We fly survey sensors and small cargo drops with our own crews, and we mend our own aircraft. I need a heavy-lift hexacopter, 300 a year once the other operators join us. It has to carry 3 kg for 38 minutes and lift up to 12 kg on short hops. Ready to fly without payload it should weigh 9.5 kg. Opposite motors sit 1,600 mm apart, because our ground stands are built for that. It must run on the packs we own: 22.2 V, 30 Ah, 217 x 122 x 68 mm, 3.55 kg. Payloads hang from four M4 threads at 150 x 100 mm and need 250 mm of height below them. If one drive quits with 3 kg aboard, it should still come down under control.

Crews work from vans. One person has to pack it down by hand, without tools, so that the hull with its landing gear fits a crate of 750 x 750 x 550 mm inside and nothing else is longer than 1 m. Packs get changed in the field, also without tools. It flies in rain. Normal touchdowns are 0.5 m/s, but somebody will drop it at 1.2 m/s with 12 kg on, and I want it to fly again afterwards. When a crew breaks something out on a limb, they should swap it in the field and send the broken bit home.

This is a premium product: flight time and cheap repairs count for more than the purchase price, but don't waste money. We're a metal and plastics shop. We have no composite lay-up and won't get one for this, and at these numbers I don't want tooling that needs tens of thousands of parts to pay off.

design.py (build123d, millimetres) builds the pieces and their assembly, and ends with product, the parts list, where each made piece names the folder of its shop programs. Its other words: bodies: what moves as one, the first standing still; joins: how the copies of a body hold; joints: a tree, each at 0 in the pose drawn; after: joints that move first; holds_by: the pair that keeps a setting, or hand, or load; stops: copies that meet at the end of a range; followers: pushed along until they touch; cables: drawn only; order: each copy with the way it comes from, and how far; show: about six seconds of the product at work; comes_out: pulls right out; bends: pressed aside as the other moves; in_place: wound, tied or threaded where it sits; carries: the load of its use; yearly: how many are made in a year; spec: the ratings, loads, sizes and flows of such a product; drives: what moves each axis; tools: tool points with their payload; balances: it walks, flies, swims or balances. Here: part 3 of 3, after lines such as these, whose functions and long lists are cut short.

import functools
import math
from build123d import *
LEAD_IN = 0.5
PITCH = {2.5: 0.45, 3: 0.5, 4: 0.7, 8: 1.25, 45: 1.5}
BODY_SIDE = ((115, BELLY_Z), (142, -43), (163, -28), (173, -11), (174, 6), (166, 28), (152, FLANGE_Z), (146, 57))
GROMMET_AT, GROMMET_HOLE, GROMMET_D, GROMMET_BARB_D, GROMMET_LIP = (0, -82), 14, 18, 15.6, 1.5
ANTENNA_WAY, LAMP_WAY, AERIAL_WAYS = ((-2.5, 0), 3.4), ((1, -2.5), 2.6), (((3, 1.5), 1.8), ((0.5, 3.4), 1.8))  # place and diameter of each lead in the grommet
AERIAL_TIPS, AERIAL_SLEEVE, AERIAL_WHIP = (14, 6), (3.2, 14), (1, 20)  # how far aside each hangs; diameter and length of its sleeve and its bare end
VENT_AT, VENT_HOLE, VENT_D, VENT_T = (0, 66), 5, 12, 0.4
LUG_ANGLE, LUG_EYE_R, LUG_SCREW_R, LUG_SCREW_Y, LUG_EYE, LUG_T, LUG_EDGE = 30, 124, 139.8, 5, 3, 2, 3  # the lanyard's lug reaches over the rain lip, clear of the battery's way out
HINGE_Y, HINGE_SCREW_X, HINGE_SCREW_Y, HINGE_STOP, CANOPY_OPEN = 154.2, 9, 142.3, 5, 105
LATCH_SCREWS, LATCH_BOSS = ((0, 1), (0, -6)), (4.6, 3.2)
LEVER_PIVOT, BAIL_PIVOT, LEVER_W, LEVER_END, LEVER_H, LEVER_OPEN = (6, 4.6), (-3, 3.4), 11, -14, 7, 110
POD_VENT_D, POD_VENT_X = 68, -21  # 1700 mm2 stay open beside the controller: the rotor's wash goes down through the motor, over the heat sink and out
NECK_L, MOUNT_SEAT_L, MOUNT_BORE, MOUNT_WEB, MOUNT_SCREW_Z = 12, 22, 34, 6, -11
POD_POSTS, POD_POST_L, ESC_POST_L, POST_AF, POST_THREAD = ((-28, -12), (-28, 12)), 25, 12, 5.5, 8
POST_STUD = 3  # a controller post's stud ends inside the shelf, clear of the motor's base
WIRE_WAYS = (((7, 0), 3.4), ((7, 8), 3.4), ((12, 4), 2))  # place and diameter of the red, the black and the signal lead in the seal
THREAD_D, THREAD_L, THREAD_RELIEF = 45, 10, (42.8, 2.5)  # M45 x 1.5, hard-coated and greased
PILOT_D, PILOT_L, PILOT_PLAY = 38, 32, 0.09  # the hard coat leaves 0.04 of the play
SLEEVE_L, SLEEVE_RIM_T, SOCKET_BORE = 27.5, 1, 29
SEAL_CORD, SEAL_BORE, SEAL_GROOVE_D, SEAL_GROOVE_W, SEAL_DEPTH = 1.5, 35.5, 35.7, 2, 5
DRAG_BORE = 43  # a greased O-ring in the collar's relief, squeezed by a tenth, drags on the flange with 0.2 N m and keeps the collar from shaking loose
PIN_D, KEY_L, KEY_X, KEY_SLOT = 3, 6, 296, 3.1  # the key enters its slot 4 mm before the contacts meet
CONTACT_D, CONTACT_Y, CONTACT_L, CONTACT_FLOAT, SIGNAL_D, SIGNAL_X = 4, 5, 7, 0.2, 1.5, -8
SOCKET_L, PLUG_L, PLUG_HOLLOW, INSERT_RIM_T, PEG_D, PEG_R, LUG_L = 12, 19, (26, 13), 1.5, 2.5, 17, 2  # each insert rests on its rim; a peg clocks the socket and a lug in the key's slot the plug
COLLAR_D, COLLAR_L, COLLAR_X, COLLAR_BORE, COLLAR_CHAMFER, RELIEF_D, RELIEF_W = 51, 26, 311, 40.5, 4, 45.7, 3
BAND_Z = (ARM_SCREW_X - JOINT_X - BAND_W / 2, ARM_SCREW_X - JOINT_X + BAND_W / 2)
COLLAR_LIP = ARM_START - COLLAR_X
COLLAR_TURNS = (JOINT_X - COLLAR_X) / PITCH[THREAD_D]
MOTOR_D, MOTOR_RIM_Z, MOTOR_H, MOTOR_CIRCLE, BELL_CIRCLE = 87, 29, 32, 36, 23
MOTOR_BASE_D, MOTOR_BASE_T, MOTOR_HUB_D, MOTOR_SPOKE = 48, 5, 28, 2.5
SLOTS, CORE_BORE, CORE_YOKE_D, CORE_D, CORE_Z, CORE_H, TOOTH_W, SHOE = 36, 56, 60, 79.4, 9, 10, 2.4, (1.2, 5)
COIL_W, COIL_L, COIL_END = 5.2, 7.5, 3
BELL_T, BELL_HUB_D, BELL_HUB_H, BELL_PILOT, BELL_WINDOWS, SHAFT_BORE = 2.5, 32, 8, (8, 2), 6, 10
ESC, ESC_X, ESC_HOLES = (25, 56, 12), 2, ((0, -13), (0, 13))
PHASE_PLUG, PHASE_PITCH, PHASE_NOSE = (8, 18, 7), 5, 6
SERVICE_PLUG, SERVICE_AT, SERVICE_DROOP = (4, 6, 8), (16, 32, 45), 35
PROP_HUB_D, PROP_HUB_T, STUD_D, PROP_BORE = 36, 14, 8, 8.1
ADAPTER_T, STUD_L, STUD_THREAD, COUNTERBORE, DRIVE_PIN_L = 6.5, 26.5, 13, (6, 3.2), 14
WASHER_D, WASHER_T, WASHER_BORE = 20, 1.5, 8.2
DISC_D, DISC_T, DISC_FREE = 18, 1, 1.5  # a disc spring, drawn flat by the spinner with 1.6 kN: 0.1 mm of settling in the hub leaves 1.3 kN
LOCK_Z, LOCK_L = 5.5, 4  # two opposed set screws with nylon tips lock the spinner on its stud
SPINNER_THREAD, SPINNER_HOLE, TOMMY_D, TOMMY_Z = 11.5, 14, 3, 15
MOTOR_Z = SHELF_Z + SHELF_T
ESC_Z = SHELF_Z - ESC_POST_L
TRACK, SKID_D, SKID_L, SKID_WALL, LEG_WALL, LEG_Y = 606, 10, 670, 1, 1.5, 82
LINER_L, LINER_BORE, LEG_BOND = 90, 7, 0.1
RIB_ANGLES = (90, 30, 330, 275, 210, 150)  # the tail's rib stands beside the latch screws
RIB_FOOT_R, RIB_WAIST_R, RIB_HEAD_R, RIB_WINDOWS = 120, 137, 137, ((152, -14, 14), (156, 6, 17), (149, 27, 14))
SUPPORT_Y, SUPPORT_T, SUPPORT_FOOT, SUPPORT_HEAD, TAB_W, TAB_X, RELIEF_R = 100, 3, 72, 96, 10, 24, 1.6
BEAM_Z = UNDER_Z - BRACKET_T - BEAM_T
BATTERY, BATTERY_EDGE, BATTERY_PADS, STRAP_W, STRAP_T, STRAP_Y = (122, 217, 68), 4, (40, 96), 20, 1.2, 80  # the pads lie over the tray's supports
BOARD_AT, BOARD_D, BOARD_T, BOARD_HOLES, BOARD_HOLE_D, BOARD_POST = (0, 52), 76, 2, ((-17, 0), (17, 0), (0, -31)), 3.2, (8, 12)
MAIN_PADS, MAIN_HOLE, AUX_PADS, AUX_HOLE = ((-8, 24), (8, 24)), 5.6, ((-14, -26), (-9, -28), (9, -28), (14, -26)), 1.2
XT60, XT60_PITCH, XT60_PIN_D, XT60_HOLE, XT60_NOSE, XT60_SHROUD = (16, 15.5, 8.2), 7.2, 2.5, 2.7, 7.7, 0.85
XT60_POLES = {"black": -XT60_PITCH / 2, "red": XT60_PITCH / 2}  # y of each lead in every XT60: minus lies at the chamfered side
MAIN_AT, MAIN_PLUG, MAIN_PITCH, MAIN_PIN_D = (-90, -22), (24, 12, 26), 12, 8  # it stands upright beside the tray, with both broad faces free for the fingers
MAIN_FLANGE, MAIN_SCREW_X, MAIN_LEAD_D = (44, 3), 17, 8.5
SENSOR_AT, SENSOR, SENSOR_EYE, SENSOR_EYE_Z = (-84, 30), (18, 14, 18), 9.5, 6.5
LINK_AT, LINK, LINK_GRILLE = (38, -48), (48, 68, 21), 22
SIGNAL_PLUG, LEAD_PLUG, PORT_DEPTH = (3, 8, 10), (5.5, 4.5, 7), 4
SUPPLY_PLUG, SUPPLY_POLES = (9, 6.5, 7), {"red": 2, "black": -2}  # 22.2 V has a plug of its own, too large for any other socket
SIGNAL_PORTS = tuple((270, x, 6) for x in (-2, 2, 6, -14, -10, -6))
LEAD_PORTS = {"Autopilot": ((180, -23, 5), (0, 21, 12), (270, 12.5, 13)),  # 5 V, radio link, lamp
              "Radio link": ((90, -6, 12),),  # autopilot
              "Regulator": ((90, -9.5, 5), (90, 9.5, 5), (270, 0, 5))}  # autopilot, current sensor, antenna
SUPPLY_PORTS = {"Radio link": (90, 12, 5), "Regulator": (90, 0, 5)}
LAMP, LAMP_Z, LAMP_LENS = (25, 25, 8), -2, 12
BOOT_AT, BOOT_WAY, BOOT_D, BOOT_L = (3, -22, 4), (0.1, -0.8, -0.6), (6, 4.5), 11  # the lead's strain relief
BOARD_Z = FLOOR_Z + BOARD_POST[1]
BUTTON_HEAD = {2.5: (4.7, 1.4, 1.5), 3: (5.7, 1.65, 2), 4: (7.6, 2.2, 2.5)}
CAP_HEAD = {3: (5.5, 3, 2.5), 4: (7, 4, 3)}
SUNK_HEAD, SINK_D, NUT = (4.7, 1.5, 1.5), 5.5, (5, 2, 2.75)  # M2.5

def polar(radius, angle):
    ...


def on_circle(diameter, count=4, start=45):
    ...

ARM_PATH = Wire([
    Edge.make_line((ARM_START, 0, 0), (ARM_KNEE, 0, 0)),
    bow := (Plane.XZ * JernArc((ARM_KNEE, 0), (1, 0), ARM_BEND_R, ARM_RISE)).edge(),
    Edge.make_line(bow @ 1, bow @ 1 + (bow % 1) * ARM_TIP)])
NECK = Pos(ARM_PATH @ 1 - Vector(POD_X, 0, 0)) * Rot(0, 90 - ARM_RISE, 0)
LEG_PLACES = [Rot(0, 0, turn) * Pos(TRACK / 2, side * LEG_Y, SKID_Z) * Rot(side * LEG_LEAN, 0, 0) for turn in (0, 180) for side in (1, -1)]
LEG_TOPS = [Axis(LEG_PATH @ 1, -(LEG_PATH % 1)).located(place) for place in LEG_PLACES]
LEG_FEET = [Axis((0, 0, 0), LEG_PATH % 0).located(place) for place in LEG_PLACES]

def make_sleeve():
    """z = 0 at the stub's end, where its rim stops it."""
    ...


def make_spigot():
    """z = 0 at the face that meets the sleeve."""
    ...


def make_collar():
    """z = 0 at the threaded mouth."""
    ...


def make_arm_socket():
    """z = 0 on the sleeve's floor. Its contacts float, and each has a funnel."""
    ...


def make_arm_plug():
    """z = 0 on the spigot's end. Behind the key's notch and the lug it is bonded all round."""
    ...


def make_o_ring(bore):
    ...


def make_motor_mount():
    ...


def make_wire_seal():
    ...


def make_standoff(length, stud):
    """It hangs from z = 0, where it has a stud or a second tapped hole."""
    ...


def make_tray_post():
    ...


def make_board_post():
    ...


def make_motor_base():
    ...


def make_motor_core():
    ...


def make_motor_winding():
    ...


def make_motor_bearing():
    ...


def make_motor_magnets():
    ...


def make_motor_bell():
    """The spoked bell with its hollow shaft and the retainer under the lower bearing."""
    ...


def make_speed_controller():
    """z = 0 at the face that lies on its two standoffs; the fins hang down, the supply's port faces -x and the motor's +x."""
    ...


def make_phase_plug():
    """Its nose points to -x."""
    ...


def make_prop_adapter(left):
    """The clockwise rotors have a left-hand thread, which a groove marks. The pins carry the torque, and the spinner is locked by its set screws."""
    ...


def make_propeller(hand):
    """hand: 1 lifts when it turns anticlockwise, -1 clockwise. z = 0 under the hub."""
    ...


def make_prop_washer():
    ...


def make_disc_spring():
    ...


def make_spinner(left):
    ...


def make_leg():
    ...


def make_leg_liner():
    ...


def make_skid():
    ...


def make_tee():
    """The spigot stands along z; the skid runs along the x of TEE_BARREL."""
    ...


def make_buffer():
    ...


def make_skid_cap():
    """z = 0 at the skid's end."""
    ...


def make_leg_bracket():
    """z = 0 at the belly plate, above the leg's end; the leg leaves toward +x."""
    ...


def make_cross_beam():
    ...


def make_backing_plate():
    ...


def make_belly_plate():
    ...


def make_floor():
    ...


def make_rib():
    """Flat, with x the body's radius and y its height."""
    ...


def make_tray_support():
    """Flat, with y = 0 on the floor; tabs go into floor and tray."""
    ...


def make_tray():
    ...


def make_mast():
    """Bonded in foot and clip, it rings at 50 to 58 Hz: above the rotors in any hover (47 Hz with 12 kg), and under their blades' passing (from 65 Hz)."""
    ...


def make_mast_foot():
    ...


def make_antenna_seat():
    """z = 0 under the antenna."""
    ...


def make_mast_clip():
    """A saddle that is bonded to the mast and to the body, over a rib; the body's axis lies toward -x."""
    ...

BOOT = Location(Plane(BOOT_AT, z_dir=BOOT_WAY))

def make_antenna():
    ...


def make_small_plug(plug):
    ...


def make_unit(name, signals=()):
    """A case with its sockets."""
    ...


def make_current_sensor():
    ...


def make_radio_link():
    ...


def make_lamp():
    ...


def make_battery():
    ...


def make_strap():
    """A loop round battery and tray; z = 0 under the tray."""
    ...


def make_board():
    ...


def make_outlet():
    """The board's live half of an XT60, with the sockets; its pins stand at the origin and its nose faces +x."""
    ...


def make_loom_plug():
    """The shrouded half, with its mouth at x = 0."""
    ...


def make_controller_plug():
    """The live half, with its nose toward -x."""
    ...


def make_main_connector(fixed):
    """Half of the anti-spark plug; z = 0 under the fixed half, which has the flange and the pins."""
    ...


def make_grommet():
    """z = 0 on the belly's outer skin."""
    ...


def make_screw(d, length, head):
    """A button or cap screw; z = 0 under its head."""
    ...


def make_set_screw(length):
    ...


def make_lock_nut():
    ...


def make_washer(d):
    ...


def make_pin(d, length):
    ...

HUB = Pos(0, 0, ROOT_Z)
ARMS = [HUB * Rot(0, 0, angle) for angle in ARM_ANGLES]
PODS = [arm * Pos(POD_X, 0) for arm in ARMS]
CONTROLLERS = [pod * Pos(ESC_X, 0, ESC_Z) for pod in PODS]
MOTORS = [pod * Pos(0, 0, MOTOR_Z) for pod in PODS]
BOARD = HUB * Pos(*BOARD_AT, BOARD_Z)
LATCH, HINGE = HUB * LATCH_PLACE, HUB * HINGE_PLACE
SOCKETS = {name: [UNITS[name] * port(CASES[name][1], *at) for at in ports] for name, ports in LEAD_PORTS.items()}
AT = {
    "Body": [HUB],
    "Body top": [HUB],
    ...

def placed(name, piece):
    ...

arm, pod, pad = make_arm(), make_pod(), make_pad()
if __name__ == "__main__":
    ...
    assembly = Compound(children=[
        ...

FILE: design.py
        *placed("Sleeve", make_sleeve()),  # Sleeve
        *placed("Key pin", make_pin(PIN_D, KEY_L)),  # Key pin
        *placed("Arm socket", make_arm_socket()),  # Arm socket
        *placed("Stub screw", make_screw(3, 4, BUTTON_HEAD)),  # Stub screw
        *placed("Red arm", arm),  # Red arm
        *placed("White arm", arm),  # White arm
        *placed("Collar", make_collar()),  # Collar
        *placed("Drag ring", make_o_ring(DRAG_BORE)),  # Drag ring
        *placed("Spigot", make_spigot()),  # Spigot
        *placed("Spigot seal", make_o_ring(SEAL_BORE)),  # Spigot seal
        *placed("Arm plug", make_arm_plug()),  # Arm plug
        *placed("Arm screw", make_screw(3, 4, BUTTON_HEAD)),  # Arm screw
        *placed("Red pod", pod),  # Red pod
        *placed("White pod", pod),  # White pod
        *placed("Motor mount", make_motor_mount()),  # Motor mount
        *placed("Mount screw", make_screw(3, 4, BUTTON_HEAD)),  # Mount screw
        *placed("Wire seal", make_wire_seal()),  # Wire seal
        *placed("Pod post", make_standoff(POD_POST_L, stud=False)),  # Pod post
        *placed("Post screw", make_screw(3, 10, BUTTON_HEAD)),  # Post screw
        *placed("Pod washer", make_washer(3)),  # Pod washer
        *placed("Pod screw", make_screw(3, 8, BUTTON_HEAD)),  # Pod screw
        *placed("Motor screw", make_screw(4, 8, BUTTON_HEAD)),  # Motor screw
        *placed("Motor base", make_motor_base()),  # Motor base
        *placed("Motor core", make_motor_core()),  # Motor core
        *placed("Motor winding", make_motor_winding()),  # Motor winding
        *placed("Motor bearing", make_motor_bearing()),  # Motor bearing
        *placed("Motor bell", make_motor_bell()),  # Motor bell
        *placed("Motor magnets", make_motor_magnets()),  # Motor magnets
        *placed("Controller post", make_standoff(ESC_POST_L, stud=True)),  # Controller post
        *placed("Speed controller", make_speed_controller()),  # Speed controller
        *placed("Controller screw", make_screw(3, 16, BUTTON_HEAD)),  # Controller screw
        *placed("Controller plug", make_controller_plug()),  # Controller plug
        *placed("Phase plug", make_phase_plug()),  # Phase plug
        *placed("Service plug", make_small_plug(SERVICE_PLUG)),  # Service plug
        *placed("Left-hand adapter", make_prop_adapter(left=True)),  # Left-hand adapter
        *placed("Right-hand adapter", make_prop_adapter(left=False)),  # Right-hand adapter
        *placed("Adapter screw", make_screw(3, 10, CAP_HEAD)),  # Adapter screw
        *placed("Drive pin", make_pin(PIN_D, DRIVE_PIN_L)),  # Drive pin
        *placed("Clockwise propeller", make_propeller(-1)),  # Clockwise propeller
        *placed("Anticlockwise propeller", make_propeller(1)),  # Anticlockwise propeller
        *placed("Prop washer", make_prop_washer()),  # Prop washer
        *placed("Disc spring", make_disc_spring()),  # Disc spring
        *placed("Left-hand spinner", make_spinner(left=True)),  # Left-hand spinner
        *placed("Right-hand spinner", make_spinner(left=False)),  # Right-hand spinner
        *placed("Spinner screw", make_set_screw(LOCK_L)),  # Spinner screw
        *placed("Floor", make_floor()),  # Floor
        *placed("Rib", make_rib()),  # Rib
        *placed("Belly plate", make_belly_plate()),  # Belly plate
        *placed("Leg bracket", make_leg_bracket()),  # Leg bracket
        *placed("Cross beam", make_cross_beam()),  # Cross beam
        *placed("Backing plate", make_backing_plate()),  # Backing plate
        *placed("Leg bolt", make_screw(4, 25, BUTTON_HEAD)),  # Leg bolt
        *placed("Clamp screw", make_screw(4, 16, CAP_HEAD)),  # Clamp screw
        *placed("Leg", make_leg()),  # Leg
        *placed("Leg liner", make_leg_liner()),  # Leg liner
        *placed("Tee", make_tee()),  # Tee
        *placed("Tee screw", make_set_screw(3)),  # Tee screw
        *placed("Skid", make_skid()),  # Skid
        *placed("Buffer", make_buffer()),  # Buffer
        *placed("Skid cap", make_skid_cap()),  # Skid cap
        *placed("Tray support", make_tray_support()),  # Tray support
        *placed("Tray post", make_tray_post()),  # Tray post
        *placed("Belly screw", make_screw(4, 12, BUTTON_HEAD)),  # Belly screw
        *placed("Tray", make_tray()),  # Tray
        *placed("Tray screw", make_screw(4, 8, BUTTON_HEAD)),  # Tray screw
        *placed("Battery pad", pad),  # Battery pad
        *placed("Battery", make_battery()),  # Battery
        *placed("Strap", make_strap()),  # Strap
        *placed("Main socket", make_main_connector(False)),  # Main socket
        *placed("Main plug", make_main_connector(True)),  # Main plug
        *placed("Plug screw", make_screw(4, 10, BUTTON_HEAD)),  # Plug screw
        *placed("Current sensor", make_current_sensor()),  # Current sensor
        *placed("Board post", make_board_post()),  # Board post
        *placed("Floor washer", make_washer(3)),  # Floor washer
        *placed("Floor screw", make_screw(3, 8, BUTTON_HEAD)),  # Floor screw
        *placed("Distribution board", make_board()),  # Distribution board
        *placed("Board screw", make_screw(3, 8, BUTTON_HEAD)),  # Board screw
        *placed("Outlet", make_outlet()),  # Outlet
        *placed("Loom plug", make_loom_plug()),  # Loom plug
        *placed("Case pad", pad),  # Case pad
        *placed("Autopilot", make_unit("Autopilot", SIGNAL_PORTS)),  # Autopilot
        *placed("Signal plug", make_small_plug(SIGNAL_PLUG)),  # Signal plug
        *placed("Lead plug", make_small_plug(LEAD_PLUG)),  # Lead plug
        *placed("Supply plug", make_small_plug(SUPPLY_PLUG)),  # Supply plug
        *placed("Radio link", make_radio_link()),  # Radio link
        *placed("Regulator", make_unit("Regulator")),  # Regulator
        *placed("Grommet", make_grommet()),  # Grommet
        *placed("Vent", make_pin(VENT_D, VENT_T)),  # Vent
        *placed("Lamp pad", pad),  # Lamp pad
        *placed("Lamp", make_lamp()),  # Lamp
        *placed("Mast foot", make_mast_foot()),  # Mast foot
        *placed("Foot screw", make_screw(2.5, 10, BUTTON_HEAD)),  # Foot screw
        *placed("Foot nut", make_lock_nut()),  # Foot nut
        *placed("Mast clip", make_mast_clip()),  # Mast clip
        *placed("Mast", make_mast()),  # Mast
        *placed("Antenna seat", make_antenna_seat()),  # Antenna seat
        *placed("Antenna", make_antenna()),  # Antenna
    ])


# ======== The product

def names(*pieces):
    return [f"{piece}-{k + 1}" for piece in pieces for k in range(len(AT[piece]))]


def of_arm(k, *pieces):
    """The copies that belong to arm k, counted from 0."""
    return [name for piece in pieces for name in names(piece)[k * len(AT[piece]) // len(ARMS):(k + 1) * len(AT[piece]) // len(ARMS)]]


def point(place, *at):
    return [round(v, 3) for v in (place * Pos(*at or (0, 0, 0))).position]


def way(place, *direction):
    return [round(v, 5) for v in Axis((0, 0, 0), direction or (0, 0, 1)).located(place).direction]


def put(copies, direction=(0, 0, 1), travel=200, **more):
    return {"put": copies, "from": list(direction), "travel": travel, **more}


def place_of(copy):
    piece, _, number = copy.rpartition("-")
    return AT[piece][int(number) - 1]


def axially(copies, travel=20):
    """One step for each copy, along its own z."""
    return [put([name], way(place_of(name)), travel) for name in copies]


def thread(male, d, start, end, **more):
    return {"male": male, "d": d, "pitch": PITCH[d], "from": list(start), "to": list(end), **more}


def made(folder, material, finish, **more):
    return {"folder": folder, "material": material, "finish": finish, **more}


def bought(name, finish, material, grams, **more):
    return {"bought": name, "finish": finish, "material": material, "grams": grams, **more}


def screw(name):
    return {"bought": name, "finish": "blackened steel"}


def sunk_screw(length):
    return bought(f"countersunk screw ISO 14581 M2.5x{length}, A2", "stainless steel", "stainless steel 304", round(0.04 * length + 0.02, 2), threads=[thread(True, 2.5, (0, 0, -SUNK_HEAD[1]), (0, 0, -length))])


def standoff(length, stud):
    return bought(f"hexagon standoff M3 x {length}, " + (f"male and female, stud {POST_STUD} long" if stud else "female and female"), "aluminium", ALLOY, round(0.07 * length, 1),
                  threads=[thread(stud, 3, (0, 0, 0), (0, 0, POST_STUD if stud else -POST_THREAD)), thread(False, 3, (0, 0, -length), (0, 0, POST_THREAD - length))])


def lead(d, colour, *stations):
    """A cable through stations: each is (place, point, direction), or a bare (x, y, z) in the body that the cable sweeps through."""
    spots = [Vector(point(HUB, *station) if not isinstance(station[0], Location) else point(station[0], *station[1])) for station in stations]
    ways = [way(station[0], *station[2]) if isinstance(station[0], Location) else way(HUB, *((spots[k + 1] - spots[k]).normalized() + (spots[k] - spots[k - 1]).normalized())) for k, station in enumerate(stations)]
    return {"d": d, "finish": f"{colour} rubber", "through": [["frame", [round(v, 3) for v in spot], direction] for spot, direction in zip(spots, ways)]}


def in_turn(clockwise, anticlockwise):
    """The copies of a handed pair of pieces, rotor by rotor."""
    return [name for pair in zip(names(clockwise), names(anticlockwise)) for name in pair]


EACH_ARM = range(len(ARMS))
TUBES, FAIRINGS = ([f"Red {piece}-1", *names(f"White {piece}"), f"Red {piece}-2"] for piece in ("arm", "pod"))
PROPELLERS = in_turn("Clockwise propeller", "Anticlockwise propeller")
ADAPTERS, SPINNERS = in_turn("Left-hand adapter", "Right-hand adapter"), in_turn("Left-hand spinner", "Right-hand spinner")
STUD_SPAN, SPINNER_SPAN = ((0, 0, ADAPTER_T + STUD_L - STUD_THREAD), (0, 0, ADAPTER_T + STUD_L)), ((0, 0, 0), (0, 0, SPINNER_THREAD))
X, Y, Z, BACK_X, BACK_Y, BACK_Z = (1, 0, 0), (0, 1, 0), (0, 0, 1), (-1, 0, 0), (0, -1, 0), (0, 0, -1)
LAMINATE, SHEET, ALLOY, HARD_ALLOY, BLACK, CARBON = "phenolic laminate", "aluminium 5052-H32", "aluminium 6061-T6", "aluminium 7075-T6", "black anodised", "#1c1c1e plastic"
MOTOR = "brushless outrunner motor 87 x 32, 36N42P, 200 rpm/V, 22.2 V, 44 A, 980 W"
DRAW_LATCH, MAIN_CONNECTOR = "stainless toggle draw latch 40 mm with wire bail", "anti-spark connector QS8-S, 8 mm contacts for 6 AWG, 180 A, 300 A peak"


POLES_IN_ARM = (("red", (0, CONTACT_Y)), ("black", (0, -CONTACT_Y)), ("orange", (SIGNAL_X, 0)))


def arm_cables(k):
    """Power and signal from the arm's plug through the seal to the controller's plug, with slack in the tube; three phases from the winding to their plug."""
    arm, pod, plug, port, phases = ARMS[k], PODS[k], AT["Arm plug"][k], AT["Controller plug"][k], AT["Phase plug"][k]
    ends = {colour: (y, XT60[2] / 2) for colour, y in XT60_POLES.items()} | {"orange": (0, 1.5)}
    cables = []
    for (colour, contact), ((low, y), d), layer in zip(POLES_IN_ARM, WIRE_WAYS, (2, -2, -6)):
        waves = [(arm, tuple(ARM_PATH @ (n / 8) + Vector(0, 1.5 * contact[1] * (6 - n) / 4 + y * (n - 2) / 4, 8 * (-1) ** n + layer)), tuple(ARM_PATH % (n / 8))) for n in range(2, 7)]
        cables.append(lead(d, colour, (plug, (*contact, PLUG_L - INSERT_RIM_T - PLUG_HOLLOW[1]), Z), (plug, (*contact, PILOT_L + BAND_Z[1]), Z), *waves,
                           *((pod * NECK, (low, y, z), Z) for z in (-MOUNT_SEAT_L, NECK_L - MOUNT_WEB)), (port, (XT60[0] - XT60_NOSE, *ends[colour]), BACK_X)))
    rise = (CORE_YOKE_D + COIL_L) / 2 - 2
    return cables + [lead(2.4, "black", (phases, (PHASE_PLUG[0], y, 0), X), (pod, (rise, y, ESC_Z + 5), Z), (pod, (rise, y, MOTOR_Z + CORE_Z - COIL_END - 1), Z)) for y in (-PHASE_PITCH, 0, PHASE_PITCH)]


# Each loom's way across the body to its stub: the power pair's from the board, and the signal pair's from the autopilot
LOOM_WAYS = (((62, 108, -27),), ((88, 42, -29), (128, 14, -20)), ((66, 13, -32), (86, -8, -31), (86, -60, -29), (78, -110, -22)),
             ((-52, -2, -27), (-58, -44, -25), (-68, -105, -20)), ((-84, 50, -21), (-126, 22, -16)), ((-60, 104, -23),))
SIGNAL_WAYS = (((-6, -46, -20), (14, -8, -19), (56, 88, -20)), ((4, -50, -19), (60, -34, -18), (120, -16, -17)), ((8, -64, -19), (44, -88, -18), (68, -118, -16)),
               ((-30, -66, -20), (-54, -94, -18), (-72, -122, -14)), ((-30, -54, -19), (-76, -42, -19), (-122, -34, -17), (-152, -10, -8)), ((-17, -44, -20), (-24, 0, -19), (-52, 88, -19.5)))


def loom(k):
    """Made on the bench, with the socket of stub k at one end and two keyed plugs at the other, and fed in through the stub."""
    arm, plug, socket = ARMS[k], AT["Loom plug"][k], AT["Arm socket"][k]
    stub, back = BODY_SIDE[4][0] + 10, INSERT_RIM_T - SOCKET_L
    cables = []
    for (colour, contact), pole in zip(POLES_IN_ARM, (1, -1)):
        line = [Vector(point(plug)), *map(Vector, LOOM_WAYS[k]), Vector(point(arm, stub, 0, 0))]
        across = [tuple(spot + Vector(0, 0, 2 * pole).cross(Vector(after.X - before.X, after.Y - before.Y).normalized())) for before, spot, after in zip(line, line[1:], line[2:])]
        cables.append(lead(3.4, colour, (plug, (XT60[0], XT60_POLES[colour], XT60[2] / 2), X), *across, (arm, (stub, 2 * pole, -6), (1, 0, 0.15)), (socket, (*contact, back), Z)))
    colour, contact = POLES_IN_ARM[2]
    return cables + [lead(2, colour, (AT["Signal plug"][k], (0, SIGNAL_PLUG[1] / 2, SIGNAL_PLUG[2] - 3), Y), *SIGNAL_WAYS[k], (arm, (stub, 0, 0), (1, 0, 0.15)), (socket, (*contact, back), Z))]


def main_cables():
    """From the top of the pack to the upright plug, and from under the plug round the nose to the board; none is tied to the tray, and no bend is under three diameters."""
    plug, sensor, battery = (AT[name][0] for name in ("Main plug", "Current sensor", "Battery"))
    top, land = 2 * MAIN_PLUG[2], BOARD_T + MAIN_LEAD_D / 2
    red, black = MAIN_PITCH / 2, -MAIN_PITCH / 2
    over = [lead(MAIN_LEAD_D, colour, (battery, (pin - 28, -98, BATTERY[2]), (-0.45, 0.55, 0.7)), (HUB, (pin - 50, -71, 72), (-0.63, 0.78, 0)), (HUB, (pin - 77, -38.4, 66.5), (-0.6, 0.76, -0.25)),
                 (HUB, (pin - 85, -28.3, 58.7), (-0.44, 0.55, -0.71)), (plug, (pin, 0, top), BACK_Z)) for colour, pin in (("red", red), ("black", black))]
    down = {pin: ((plug, (pin, 0, 0), BACK_Z), (plug, (pin, 7.6, -18.4), (0, 1, -1)), (plug, (pin, 26, -26), Y)) for pin in (red, black)}
    on_board = [((HUB, (x, SUPPORT_Y - 1, BOARD_Z + land), BACK_Y), (BOARD, (x, y, land), BACK_Y)) for x, y in MAIN_PADS]
    return [
        *over,
        lead(MAIN_LEAD_D, "red", *down[red], (sensor, (0, 0, SENSOR_EYE_Z), Y), (HUB, (-80, 62, -36.5), (0.25, 1, 0)), (HUB, (-56, 116, -34), (0.62, 0.78, 0.05)),
             (HUB, (-35, 126, -31), (1, 0, 0.1)), (HUB, (-16, 118, -29), (1, -1, 0.07)), *on_board[0]),
        lead(MAIN_LEAD_D, "black", *down[black], (HUB, (-98, 32, -38), Y), (HUB, (-92, 64, -37), (0.3, 1, 0)), (HUB, (-62, 123, -32), (0.65, 0.76, 0.1)),
             (HUB, (-30, 134, -24.5), (1, 0, 0.1)), (HUB, (-2.5, 123, -25.5), (1, -1, -0.15)), *on_board[1]),
    ]


def leaving(socket, x=0.0):
    return socket, (x, 0, LEAD_PLUG[2]), Z


def entering(socket, x=0.0):
    return socket, (x, 0, LEAD_PLUG[2]), BACK_Z


def aerial(x, y, d, tip):
    """From the radio link through the grommet: a coaxial lead, its sleeve and its bare end."""
    link, grommet = AT["Radio link"][0], AT["Grommet"][0]
    hang, bend = Vector(-0.2, 0, -1).normalized(), Vector(-0.5, 0, -1).normalized()
    end = Vector(tip, y - 12, -65)
    sleeve, whip = end - hang * AERIAL_SLEEVE[1], end + bend * AERIAL_WHIP[1]
    start, stop, free = ((grommet, tuple(spot), tuple(heading)) for spot, heading in ((sleeve, hang), (end, hang), (whip, bend)))
    return [lead(d, "black", (link, (-LINK[0] / 2, GROMMET_AT[1] + y - LINK_AT[1] + 3, 11), (-1, -0.3, 0)), (grommet, (x, y, 6), BACK_Z), (grommet, (x, y, -6), BACK_Z), (grommet, (x + 12, y - 8, -34), BACK_Z), start),
            lead(AERIAL_SLEEVE[0], "black", start, stop), lead(AERIAL_WHIP[0], "white", stop, free)]


def body_cables():
    sensor, antenna, lamp, grommet, service = (AT[name][0] for name in ("Current sensor", "Antenna", "Lamp", "Grommet", "Service plug"))
    (pilot_supply, pilot_link, pilot_lamp), (link_data,), (five_volts, sense, can) = SOCKETS.values()
    link_supply, supply = AT["Supply plug"]
    return [
        lead(2, "grey", (sensor, (SENSOR[0] / 2, 0, 4), X), (-60, 16, -39), entering(sense)),
        *(lead(2, colour, (BOARD, (*pad, BOARD_T + 1), (-0.5, -1, 0)), (-34 - x, 7 + x, -33), entering(supply, x)) for (colour, x), pad in zip(SUPPLY_POLES.items(), AUX_PADS[:2])),
        *(lead(2, colour, (BOARD, (*pad, BOARD_T + 1), (0.5, -1, 0)), (21, 9, -28.5 + x), entering(link_supply, x)) for (colour, x), pad in zip(SUPPLY_POLES.items(), AUX_PADS[:1:-1])),
        lead(2, "black", leaving(five_volts), (five_volts, (2.5, 0, LEAD_PLUG[2] + 8), Z), entering(pilot_supply)),
        lead(2, "grey", leaving(pilot_link), (HUB, (35, 2, -29), X), entering(link_data)),
        lead(ANTENNA_WAY[1], "black", (antenna * BOOT, (0, 0, BOOT_L), Z), (HUB, (-148, -134, 55), (0.2, 0, -1)), (HUB, (-136, -124, 0), (0.25, 0.05, -1)), (HUB, (-114, -123, -44), (0.7, 0, -0.7)),
             (HUB, (-70, -119, -59), (1, 0.3, -0.15)), (HUB, (-18, -88, -66), (1, 0.3, 0.1)), (grommet, (*ANTENNA_WAY[0], -3), Z), (grommet, (*ANTENNA_WAY[0], 5), Z), (HUB, (-16, -83, -31), (-1, -0.1, 0)),
             (HUB, (-34, -81, -35), (-1, 0.3, -0.2)), entering(can)),
        lead(LAMP_WAY[1], "black", (lamp, (0, -LAMP[1] / 2, LAMP[2] / 2), BACK_Y), (HUB, (0, -158, -39), (0, 0.8, -0.6)), (HUB, (0, -120, -57), (0, 1, -0.3)), (HUB, (1, -96, -62), (0, 1, 0)), (grommet, (*LAMP_WAY[0], -3), Z),
             (grommet, (*LAMP_WAY[0], 8), Z), (HUB, (2, -74, -30.5), Y), entering(pilot_lamp)),
        *(cable for (at, d), tip in zip(AERIAL_WAYS, AERIAL_TIPS) for cable in aerial(*at, d, tip)),
        # The fourth controller's programming lead hangs out of its pod
        lead(2, "black", (CONTROLLERS[3], (0, ESC[1] / 2 - 3, -ESC[2]), BACK_Z), (service, (0, 0, -PORT_DEPTH), Z)),
    ]

def lanyard():
    """Polyester cord, 278 mm between its knots, from the top window of the third rib to the lid's lug. It comes taut as the hinge meets its stop, and spares the stop a hand's push.
    Taut, it stands 45 mm beside the battery's way out; with the lid shut it hangs in the bay beside the tray."""
    radius, high, across = RIB_WINDOWS[-1]
    slack = ((HUB, (116, -52, 4), (-0.4, 0.2, -1)), (HUB, (84, -40, -8), (-0.6, 0.8, 0)), (HUB, (102, -20, -8), (0.9, 0.3, 0)), (HUB, (143, 0, -6), (0.2, 1, 0)), (HUB, (112, 18, -5), (-1, 0.2, 0.1)), (HUB, (94, 44, 10), (0.2, 0.6, 0.8)))
    cord = lead(1.5, "white", (HUB * Rot(0, 0, RIB_ANGLES[2]), (radius - across / 2 + 1, 0, high), Y), *slack, (AT["Lanyard lug"][0], (LUG_EYE_R, 0, 0), Z))
    cord["through"][-1][0], cord["finish"] = "canopy", "white fabric"
    return cord


def arm_steps(k):
    """The leads come with both plugs on: the controller's is fed through spigot and tube, and hangs out of the tip as the arm's plug is bonded. It then passes the mount's neck beside the gusset,
    and the slit seal is closed round the leads. The pod goes level over the shelf and down the arm's axis onto its seat; the leads' slack lets the plug hang out of the vent to meet the controller."""
    out, along, number = way(ARMS[k], *X), way(PODS[k] * NECK), k + 1
    inward = [-v for v in out]
    pod = [put(of_arm(k, "Motor mount")), put(of_arm(k, "Wire seal"), [-v for v in along], 40), {"put": [FAIRINGS[k]], "path": [[(NECK_L + LEAD_IN) * v for v in along], [POD_VENT_D * 1.5 * v for v in out]]}]
    collar = [put(of_arm(k, "Collar")), put(of_arm(k, "Drag ring"), inward, 20)]
    controller = [put(of_arm(k, "Speed controller")), put(of_arm(k, "Controller plug"), inward, 30), put(of_arm(k, "Phase plug"), out, 30)]
    shell = [put([TUBES[k]]), {"group": f"collar {number}", "steps": collar}, put([f"@collar {number}"], inward, 40), put(of_arm(k, "Spigot"), inward, 70), *axially(of_arm(k, "Arm screw")), put(of_arm(k, "Spigot seal"), inward, 40),
             put(of_arm(k, "Arm plug"), inward, 30), {"group": f"pod {number}", "steps": pod}, put([f"@pod {number}"], along, 40), *axially(of_arm(k, "Mount screw")),
             {"put": of_arm(k, "Pod post"), "path": [[POD_VENT_D / 4 * v for v in out], [0, 0, -40]]}, put(of_arm(k, "Post screw"), Z, 40),
             put(of_arm(k, "Pod washer"), BACK_Z, 20), put(of_arm(k, "Pod screw"), BACK_Z, 20), put(of_arm(k, "Controller post"), BACK_Z, 40),
             put(of_arm(k, "Motor base", "Motor core", "Motor winding", "Motor bearing", "Motor bell", "Motor magnets"), Z, 40), put(of_arm(k, "Motor screw"), BACK_Z, 40),
             {"group": f"controller {number}", "steps": controller}, put([f"@controller {number}"], BACK_Z, 30), put(of_arm(k, "Controller screw"), BACK_Z, 30)]
    return [{"group": f"arm {number}", "steps": shell}, put([f"@arm {number}"], out, 60)]


def rotor_steps(k):
    return [{"group": f"adapter {k + 1}", "steps": [put([ADAPTERS[k]]), put(of_arm(k, "Drive pin"), Z, 30)]}, put([f"@adapter {k + 1}"], Z, 20), put(of_arm(k, "Adapter screw"), Z, 40),
            put([PROPELLERS[k]], Z, 50), put(of_arm(k, "Prop washer"), Z, 30), put(of_arm(k, "Disc spring"), Z, 30), put([SPINNERS[k]], Z, 30), *axially(of_arm(k, "Spinner screw"), 10)]


def sleeve_steps(k):
    out = way(ARMS[k], *X)
    steps = [put(of_arm(k, "Sleeve")), put(of_arm(k, "Arm socket"), out, 60), *axially(of_arm(k, "Key pin"))]
    return [{"group": f"sleeve {k + 1}", "steps": steps}, put([f"@sleeve {k + 1}"], out, 50), *axially(of_arm(k, "Stub screw"))]


def leg_steps(k):
    steps = [put([f"Leg-{k + 1}"]), put([f"Leg liner-{k + 1}"], tuple(-LEG_TOPS[k].direction), LINER_L + 10), put([f"Tee-{k + 1}"], tuple(-LEG_FEET[k].direction), 30)]
    return [{"group": f"leg {k + 1}", "steps": steps}, put([f"@leg {k + 1}"], tuple(LEG_TOPS[k].direction), 40)]


def plug_in(copies, direction=Z, travel=PORT_DEPTH + 1):
    """Down through the hatch, then into the socket; direction is the plug's own."""
    return [{"put": [name], "path": [[travel * v for v in way(place_of(name), *direction)], [0, 0, 150]]} for name in copies]


def pairs(first, second, how):
    """Joins each copy of the first piece to the copy of the second that it belongs to."""
    first, second = (names(side) if isinstance(side, str) else side for side in (first, second))
    return [[name, second[k * len(second) // len(first)], how] for k, name in enumerate(first)]


product = {
    "name": "Heavy-lift hexacopter, 1600 mm",
    "yearly": 300,
    "pieces": {
        "Body": made("body", SHEET, "white paint"),
        "Body top": made("body_top", SHEET, "white paint"),
        "Canopy": made("canopy", "PC", "white paint"),
        "Canopy ring": made("canopy_ring", ALLOY, "aluminium"),
        "Lanyard lug": made("lanyard_lug", ALLOY, "aluminium"),
        "Gasket": made("gasket", "foam", "light grey foam"),
        "White arm": made("arm", ALLOY, "white paint"),
        "Red arm": made("arm", ALLOY, "#e0141c paint"),
        "White pod": made("pod", "PC-ABS", "white paint"),
        "Red pod": made("pod", "PC-ABS", "#e0141c paint"),
        "Sleeve": made("sleeve", ALLOY, BLACK, threads=[thread(True, THREAD_D, (0, 0, SLEEVE_RIM_T + THREAD_RELIEF[1]), (0, 0, THREAD_L))]),
        "Spigot": made("spigot", ALLOY, BLACK),
        "Collar": made("collar", ALLOY, BLACK, threads=[thread(False, THREAD_D, (0, 0, 0), (0, 0, COLLAR_LIP - RELIEF_W))]),
        "Motor mount": made("motor_mount", "aluminium A356", "aluminium"),
        "Wire seal": made("wire_seal", "foam", "dark grey foam"),
        "Left-hand adapter": made("left_adapter", HARD_ALLOY, BLACK, threads=[thread(True, STUD_D, *STUD_SPAN, left=True)]),
        "Right-hand adapter": made("right_adapter", HARD_ALLOY, BLACK, threads=[thread(True, STUD_D, *STUD_SPAN)]),
        "Prop washer": made("prop_washer", ALLOY, BLACK),
        "Left-hand spinner": made("left_spinner", ALLOY, BLACK, threads=[thread(False, STUD_D, *SPINNER_SPAN, left=True)]),
        "Right-hand spinner": made("right_spinner", ALLOY, BLACK, threads=[thread(False, STUD_D, *SPINNER_SPAN)]),
        "Floor": made("floor", LAMINATE, CARBON),
        "Rib": made("rib", LAMINATE, CARBON),
        "Belly plate": made("belly_plate", LAMINATE, CARBON),
        "Leg bracket": made("leg_bracket", HARD_ALLOY, BLACK),
        "Cross beam": made("cross_beam", HARD_ALLOY, BLACK),
        "Backing plate": made("backing_plate", ALLOY, "aluminium"),
        "Leg": made("leg", HARD_ALLOY, BLACK),
        "Leg liner": made("leg_liner", HARD_ALLOY, "aluminium"),
        "Tee": made("tee", HARD_ALLOY, "aluminium"),
        "Skid": made("skid", HARD_ALLOY, BLACK),
        "Buffer": made("buffer", "rubber EPDM", "black rubber"),
        "Tray support": made("tray_support", LAMINATE, CARBON),
        "Tray post": made("tray_post", ALLOY, "aluminium"),
        "Tray": made("tray", LAMINATE, CARBON),
        "Board post": made("board_post", ALLOY, "aluminium"),
        "Distribution board": made("distribution_board", "FR4", "black plastic"),
        "Mast foot": made("mast_foot", ALLOY, "aluminium"),
        "Mast clip": made("mast_clip", "ABS", "black plastic"),
        "Mast": made("mast", "stainless steel 316", "black paint"),
        "Antenna seat": made("antenna_seat", ALLOY, BLACK),
        **{name: made("pad", "foam", "dark grey foam") for name in ("Battery pad", "Case pad", "Lamp pad")},
        "Motor base": bought(MOTOR, BLACK, ALLOY, 36, threads=[thread(False, 4, (x, y, 0), (x, y, MOTOR_BASE_T)) for x, y in on_circle(MOTOR_CIRCLE)]),
        "Motor core": bought(MOTOR, "dark grey steel", "electrical steel M270-35A", 72),
        "Motor winding": bought(MOTOR, "copper", "copper", 48),
        "Motor bearing": bought(MOTOR, "steel", "bearing steel 100Cr6", 7),
        "Motor bell": bought(MOTOR, BLACK, ALLOY, 40, threads=[thread(False, 3, (x, y, MOTOR_H), (x, y, MOTOR_H - BELL_HUB_H)) for x, y in on_circle(BELL_CIRCLE)]),
        "Motor magnets": bought(MOTOR, "blackened steel", "mild steel S235", 60),
        "Speed controller": bought("brushless speed controller 22.2 V 60 A, sensorless, potted, with heat sink, current limit and thermal cut-back", "dark grey anodised", ALLOY, 42),
        "Controller plug": bought("XT60 cable socket with signal contacts, 60 A", "#f0b400 plastic", "PA6 V0", 4),
        "Phase plug": bought("keyed three-pole motor plug, 60 A", "#f0b400 plastic", "PA6 V0", 3),
        "Service plug": bought("servo lead socket, 3 poles", "#c8641e plastic", "PA6", 0.4),
        "Pod post": standoff(POD_POST_L, stud=False),
        "Controller post": standoff(ESC_POST_L, stud=True),
        "Clockwise propeller": bought("carbon propeller 28 x 8 inch, clockwise, balanced to 5 g mm", CARBON, LAMINATE, 92),
        "Anticlockwise propeller": bought("carbon propeller 28 x 8 inch, anticlockwise, balanced to 5 g mm", CARBON, LAMINATE, 92),
        "Disc spring": bought(f"disc spring EN 16983 {DISC_D} x {WASHER_BORE} x {DISC_T}, {DISC_FREE} high when free", "blackened steel", "spring steel", 1.6),
        "Spinner screw": bought(f"set screw M3x{LOCK_L} with nylon tip, A2", "blackened steel", "stainless steel 304", 0.15, threads=[thread(True, 3, (0, 0, 0), (0, 0, -LOCK_L))]),
        "Arm socket": bought("potted circular socket insert with rim and peg, 2 x 60 A and 2 signal contacts, floating", "black plastic", "PA6-GF30 V0", 10),
        "Arm plug": bought("potted circular plug insert with rim and lug, 2 x 60 A and 2 signal contacts", "black plastic", "PA6-GF30 V0", 15),
        "Battery": bought("lithium polymer pack 6S 22.2 V 30 Ah 25C, with protection and thermistor", "#2b2d33 plastic", "PVC", 3550),
        "Strap": bought("hook-and-loop battery strap 20 x 450", "black fabric", "fabric", 8),
        "Main socket": bought(MAIN_CONNECTOR + ", socket", "black plastic", "PA6-GF30 V0", 18),
        "Main plug": bought(MAIN_CONNECTOR + ", flanged plug", "black plastic", "PA6-GF30 V0", 20),
        "Current sensor": bought("Hall current sensor 300 A, 5 V, with an eye for the lead", "black plastic", "PBT-GF30 V0", 16),
        "Outlet": bought("XT60PW-F board socket, 60 A", "#f0b400 plastic", "PA6 V0", 4),
        "Loom plug": bought("XT60 cable plug, 60 A", "#f0b400 plastic", "PA6 V0", 4),
        "Autopilot": bought("flight controller 5 V 3 W, with two inertial units and barometer", "aluminium", ALLOY, 46),
        "Signal plug": bought("keyed servo plug for a throttle signal pair", "black plastic", "PA6", 0.6),
        "Lead plug": bought("keyed latching plug, 1.25 mm pitch, 2 poles a rail for 3 A", "white plastic", "PA6 V0", 0.3),
        "Supply plug": bought("keyed latching power plug, 2 poles, 4 mm pitch, 10 A", "red plastic", "PA6 V0", 0.8),
        "Radio link": bought("2.4 GHz control and video link 22.2 V 8 W, with fan", "aluminium", ALLOY, 70),
        "Regulator": bought("power module 22.2 V to 5 V 3 A, with CAN hub", "aluminium", ALLOY, 30),
        "Antenna": bought("satellite receiver and compass 5 V 0.5 W", "white plastic", "ASA", 34),
        "Lamp": bought("status lamp 5 V 1 W, sealed", "#b4b4b4 plastic", "PC", 13),
        "Grommet": bought("slit sealing grommet 14 that grips four leads", "black rubber", "rubber EPDM", 1),
        "Vent": bought("adhesive membrane vent 12", "white plastic", "PET", 0.1),
        "Skid cap": bought("tube end cap 10", "black rubber", "rubber EPDM", 0.5),
        "Body leaf": bought("loose-pin brass butt hinge 30 with stop, frame leaf", "brass", "brass C260", 6.5),
        "Lid leaf": bought("loose-pin brass butt hinge 30 with stop, lid leaf", "brass", "brass C260", 5),
        "Hinge pin": bought("loose-pin brass butt hinge 30 with stop, knurled pin", "stainless steel", "stainless steel 304", 0.7),
        "Latch base": bought(DRAW_LATCH, "stainless steel", "stainless steel 304", 2.7, threads=[thread(False, 2.5, (x, y, 0), (x, y, LATCH_BOSS[1])) for x, y in LATCH_SCREWS]),
        "Latch lever": bought(DRAW_LATCH, "dark grey steel", "stainless steel 304", 3),
        "Latch bail": bought(DRAW_LATCH, "stainless steel", "stainless spring steel 301", 1.2, flexible=True),
        "Latch keeper": bought("keeper for a toggle draw latch 40 mm", "dark grey steel", "stainless steel 304", 2),
        "Spigot seal": {"bought": f"ORING {SEAL_BORE}x{SEAL_CORD}"},
        "Drag ring": {"bought": f"ORING {DRAG_BORE}x{SEAL_CORD}"},
        "Key pin": {"bought": f"ISO2338 {PIN_D}x{KEY_L}"},
        "Drive pin": {"bought": f"ISO2338 {PIN_D}x{DRIVE_PIN_L}"},
        # Each screw without a lock nut is fitted with thread locker, and each that passes through a shell is bedded in sealant; neither is listed under joins
        "Hinge screw": sunk_screw(6),
        "Keeper screw": sunk_screw(6),
        "Lid screw": sunk_screw(4),
        "Lug screw": sunk_screw(5),
        "Hinge washer": {"bought": "ISO7089 M2.5"},
        **{name: {"bought": "ISO7089 M3"} for name in ("Pod washer", "Floor washer")},
        **{name: {"bought": "ISO10511 M2.5"} for name in ("Hinge nut", "Keeper nut", "Foot nut")},
        "Latch screw": screw("ISO7380 M2.5x4"),
        "Foot screw": {"bought": "ISO7380 M2.5x10"},
        **{name: screw("ISO7380 M3x4") for name in ("Stub screw", "Arm screw", "Mount screw")},
        "Post screw": screw("ISO7380 M3x10"),
        "Controller screw": screw("ISO7380 M3x16"),
        **{name: screw("ISO7380 M3x8") for name in ("Pod screw", "Board screw", "Floor screw")},
        **{name: screw("ISO7380 M4x8") for name in ("Motor screw", "Tray screw")},
        "Plug screw": screw("ISO7380 M4x10"),
        "Belly screw": screw("ISO7380 M4x12"),
        "Leg bolt": screw("ISO7380 M4x25"),
        "Adapter screw": screw("ISO4762 M3x10"),
        "Clamp screw": screw("ISO4762 M4x16"),
        "Tee screw": screw("ISO4026 M3x3"),
    },
    "bodies": {
        "frame": ["Body-1"],
        **{f"rotor {k + 1}": [*of_arm(k, "Motor bell", "Motor magnets", "Adapter screw", "Drive pin", "Prop washer", "Disc spring", "Spinner screw"), ADAPTERS[k], PROPELLERS[k], SPINNERS[k]] for k in EACH_ARM},
        **{f"collar {k + 1}": of_arm(k, "Collar", "Drag ring") for k in EACH_ARM},
        "canopy": names("Canopy", "Canopy ring", "Lid leaf", "Lid screw", "Lanyard lug", "Lug screw", "Latch keeper", "Keeper screw", "Keeper nut"),
        "lever": names("Latch lever"),
        "bail": names("Latch bail"),
    },
    "joins": [
        ["Body top-1", "Body-1", "weld"],  # a TIG butt seam, dressed flush before the paint
        *(join for piece in ("Floor", "Rib", "Sleeve", "Vent", "Lamp pad", "Mast clip") for join in pairs(piece, "Body", "glue")),
        *pairs("Belly plate", "Body", "glue"),
        *(join for piece in ("Rib", "Sleeve", "Gasket") for join in pairs(piece, "Body top", "glue")),
        *(join for piece in ("Tray support", "Case pad") for join in pairs(piece, "Floor", "glue")),
        *(join for piece in ("Battery pad", "Strap") for join in pairs(piece, "Tray", "glue")),
        *pairs("Canopy ring", "Canopy", "glue"), *pairs("Hinge pin", "Body leaf", "press"), *pairs("Grommet", "Body", "snap"),
        # Aluminium on aluminium, abraded and degreased, with toughened epoxy: 30 N m shears a sleeve's bond with 0.7 MPa
        *pairs("Spigot", TUBES, "glue"), *pairs("Motor mount", TUBES, "glue"), *pairs(FAIRINGS, "Motor mount", "glue"), *pairs("Wire seal", "Motor mount", "glue"),
        *pairs("Arm plug", "Spigot", "glue"), *pairs("Arm socket", "Sleeve", "glue"), *pairs("Key pin", "Sleeve", "press"), *pairs("Drive pin", ADAPTERS, "press"),
        *pairs("Leg", "Leg bracket", "clamp"), *pairs("Tee", "Leg", "glue"), *pairs("Leg liner", "Leg", "glue"), *pairs("Buffer", "Skid", "press"), *pairs("Skid cap", "Skid", "press"),
        *pairs("Case pad", ["Autopilot-1", "Autopilot-1", "Radio link-1", "Radio link-1", "Regulator-1", "Current sensor-1"], "glue"),
        *pairs("Outlet", "Distribution board", "solder"), *pairs("Drag ring", "Collar", "press"),
        # Plugs hold by their sprung contacts and come out by hand
        *pairs("Signal plug", "Autopilot", "press"), *pairs("Loom plug", "Outlet", "press"), *pairs("Main plug", "Main socket", "press"), *pairs("Controller plug", "Speed controller", "press"),
        *pairs("Phase plug", "Speed controller", "press"), *pairs("Lead plug", [f"{name}-1" for name, ports in LEAD_PORTS.items() for _ in ports], "press"),
        *pairs("Supply plug", [f"{name}-1" for name in SUPPLY_PORTS], "press"),
        *pairs("Strap", "Battery", "tie"),
        *pairs("Lamp", "Lamp pad", "glue"), *pairs("Mast", "Mast foot", "glue"), *pairs("Mast", "Mast clip", "glue"), *pairs("Antenna seat", "Mast", "glue"), *pairs("Antenna", "Antenna seat", "glue"),
    ],
    "joints": [
        *({"name": f"rotor {k + 1}", "type": "hinge", "on": "frame", "moves": f"rotor {k + 1}", "at": point(MOTORS[k], 0, 0, CORE_Z + CORE_H / 2), "axis": list(Z if k % 2 else BACK_Z)} for k in EACH_ARM),
        *({"name": f"collar {k + 1}", "type": "screw", "on": "frame", "moves": f"collar {k + 1}", "at": point(AT["Collar"][k]), "axis": way(AT["Collar"][k]), "pitch": PITCH[THREAD_D],
           "range": [0, 360 * COLLAR_TURNS], "comes_out": True, "holds_by": of_arm(k, "Drag ring", "Spigot")} for k in EACH_ARM),
        {"name": "latch", "type": "hinge", "on": "frame", "moves": "lever", "at": point(LATCH, 0, *LEVER_PIVOT), "axis": list(BACK_X), "range": [0, LEVER_OPEN], "holds_by": ["Latch bail-1", "Latch keeper-1"]},
        {"name": "bail", "type": "hinge", "on": "lever", "moves": "bail", "at": point(AT["Latch bail"][0]), "axis": list(X), "range": [0, 170]},
        {"name": "canopy", "type": "hinge", "on": "frame", "moves": "canopy", "at": point(HINGE), "axis": list(BACK_X), "range": [0, CANOPY_OPEN], "after": {"latch": LEVER_OPEN}, "holds_by": "hand"},
    ],
    "followers": [{"joint": "bail", "between": ["Latch bail-1", "Latch keeper-1", "Canopy-1", "Body top-1"], "toward": -1}],
    "bends": [["Latch bail-1", "Latch keeper-1"]],
    "stops": [{"joint": "canopy", "at": CANOPY_OPEN, "between": ["Lid leaf-1", "Body leaf-1"]}],
    # 0.048 N m an ampere: 31 A for good and 44 A at the peak. With the drop in pack, leads and winding (0.108 ohm a rotor), 22.2 V give 3500 rpm and 58 N.
    "drives": [{"joint": f"rotor {k + 1}", "by": of_arm(k, "Motor base", "Motor bell"), "rated": 1.5, "peak": 2.1, "speed": 3500 * 6, "brake": False} for k in EACH_ARM],
    "tools": [{"on": "Cross beam-1", "at": point(HUB, 0, 0, BEAM_Z), "payload_kg": 12}],
    "balances": True,
    # Rails:
    #   22.2 V from the battery, 59 A in hover with 3 kg, 125 A with 12 kg (21 W a metre) and 264 A for seconds: 6 AWG silicone leads through the anti-spark plug and the current sensor's eye to the board.
    #     No fuse lies in the flight supply, since it would stop all six rotors at once; each controller limits its own current. The plug is the only hard stop.
    #   22.2 V, 44 A at the peak, from each XT60 outlet: 14 AWG through the arm's socket and plug to its 60 A speed controller; three 16 AWG phases through their plug to the winding.
    #   22.2 V, fused at 3 A on the board: one pair to the radio link, one to the regulator.
    #   5 V, 3 A from the regulator: the autopilot, the antenna (CAN lead) and, by way of the autopilot, the lamp.
    # Signals: a throttle pair from the autopilot to each speed controller; current sensor to regulator, and on by CAN; radio link to autopilot, with the motor-cut command and failsafe; two aerials under the belly.
    # The motors have no brakes and no encoders.
    "cables": [*(cable for k in EACH_ARM for cable in loom(k) + arm_cables(k)), *main_cables(), *body_cables(), lanyard()],
    "order": [
        put(names("Body")), put(names("Body top")),
        *(step for k in EACH_ARM for step in sleeve_steps(k)),
        put(names("Body leaf")), put(names("Hinge screw"), Z, 20), *({"put": names(piece), "path": [[0, 0, -10], [0, -60, 0], [0, 0, 80]]} for piece in ("Hinge washer", "Hinge nut")),
        put(names("Latch base", "Latch lever", "Latch bail"), way(LATCH), 30), {"put": names("Latch screw"), "path": [[60 * v for v in way(LATCH, *BACK_Z)], [0, 0, 120]]},
        *({"put": [name], "path": [[*polar(-60, angle), 0], [0, 0, 150]]} for name, angle in zip(names("Rib"), RIB_ANGLES)),
        put(names("Floor")), put(names("Vent"), BACK_Z, 20),
        {"group": "belly", "steps": [put(names("Belly plate")), put(names("Mast foot"), Z, 20), put(names("Foot screw"), Z, 40), put(names("Foot nut"), BACK_Z, 20)]}, put(["@belly"], BACK_Z, 60),
        put(names("Tray post")), put(names("Belly screw"), BACK_Z, 30), put(names("Board post")), put(names("Floor washer"), BACK_Z, 20), put(names("Floor screw"), BACK_Z, 20),
        put(names("Backing plate")), put(names("Leg bracket"), BACK_Z, 40), put(names("Cross beam"), BACK_Z, 40), put(names("Leg bolt")),
        *(step for k in range(len(LEG_PLACES)) for step in leg_steps(k)),
        *axially(names("Clamp screw")), put(names("Skid"), BACK_Y, SKID_L), *axially(names("Tee screw")), *axially(names("Buffer"), SKID_L / 2), *axially(names("Skid cap")),
        put(names("Tray support")), put(names("Case pad")),
        # The main harness is soldered on the bench, with the sensor threaded on its red lead, and goes in as one; the looms are plugged in afterwards
        {"group": "board", "steps": [put(names("Distribution board")), put(names("Outlet"), Z, 20)]},
        put(["@board", *names("Current sensor", "Main plug")]), put(names("Board screw")), put(names("Plug screw")), *plug_in(names("Loom plug"), X, XT60_NOSE + 1),
        put(names("Autopilot", "Radio link", "Regulator")),
        *axially(names("Lamp pad", "Lamp")), put(names("Mast clip"), way(AT["Mast clip"][0], *X), 30), put(names("Mast")), put(names("Antenna seat")), put(names("Antenna")),
        # The plugs of lamp and antenna pass the belly's open hole, and the slit grommet is then closed round their leads
        *plug_in(names("Signal plug", "Lead plug", "Supply plug")), put(names("Grommet"), BACK_Z, 20),
        *(step for k in EACH_ARM for step in arm_steps(k)),
        *(step for k in EACH_ARM for step in rotor_steps(k)),
        {"group": "tray", "steps": [put(names("Tray")), put(names("Battery pad"), Z, 20), put(names("Battery")), {"put": names("Strap"), "in_place": "threaded"}]},
        put(["@tray"]), put(names("Tray screw")), put(names("Main socket")), put(names("Service plug"), BACK_Z, 20),
        put(names("Gasket")),
        {"group": "canopy", "steps": [put(names("Canopy")), *axially(names("Latch keeper", "Keeper screw", "Keeper nut"), 60),
                                      {"group": "ring", "steps": [put(names("Canopy ring")), put(names("Lanyard lug"), Z, 20), put(names("Lug screw"), BACK_Z, 20)]},
                                      put(["@ring"], BACK_Z, 20), put(names("Lid leaf"), BACK_Z, 20), put(names("Lid screw"), BACK_Z, 20)]},
        put(["@canopy"], Z, 100, aside={"Latch bail-1": [0, -40, 20]}), put(names("Hinge pin"), X, 40),
    ],
    "show": [
        {"move": {"latch": LEVER_OPEN}, "seconds": 0.4}, {"move": {"canopy": 70}, "seconds": 0.8}, {"move": {"canopy": 0}, "seconds": 0.8}, {"move": {"latch": 0}, "seconds": 0.4},
        {"move": {f"rotor {k + 1}": 1440 for k in EACH_ARM}, "seconds": 4, "steady": True},
    ],
    "carries": [{"on": names("Cross beam"), "newtons": 118}],
    "spec": {"grams": 9500, "volts": 22.2, "watts": 1300, "run_hours": 0.63,
             "loads": [{"on": "Motor mount-2", "newtons": 60, "way": list(Z), "at": point(MOTORS[1])}]},
}
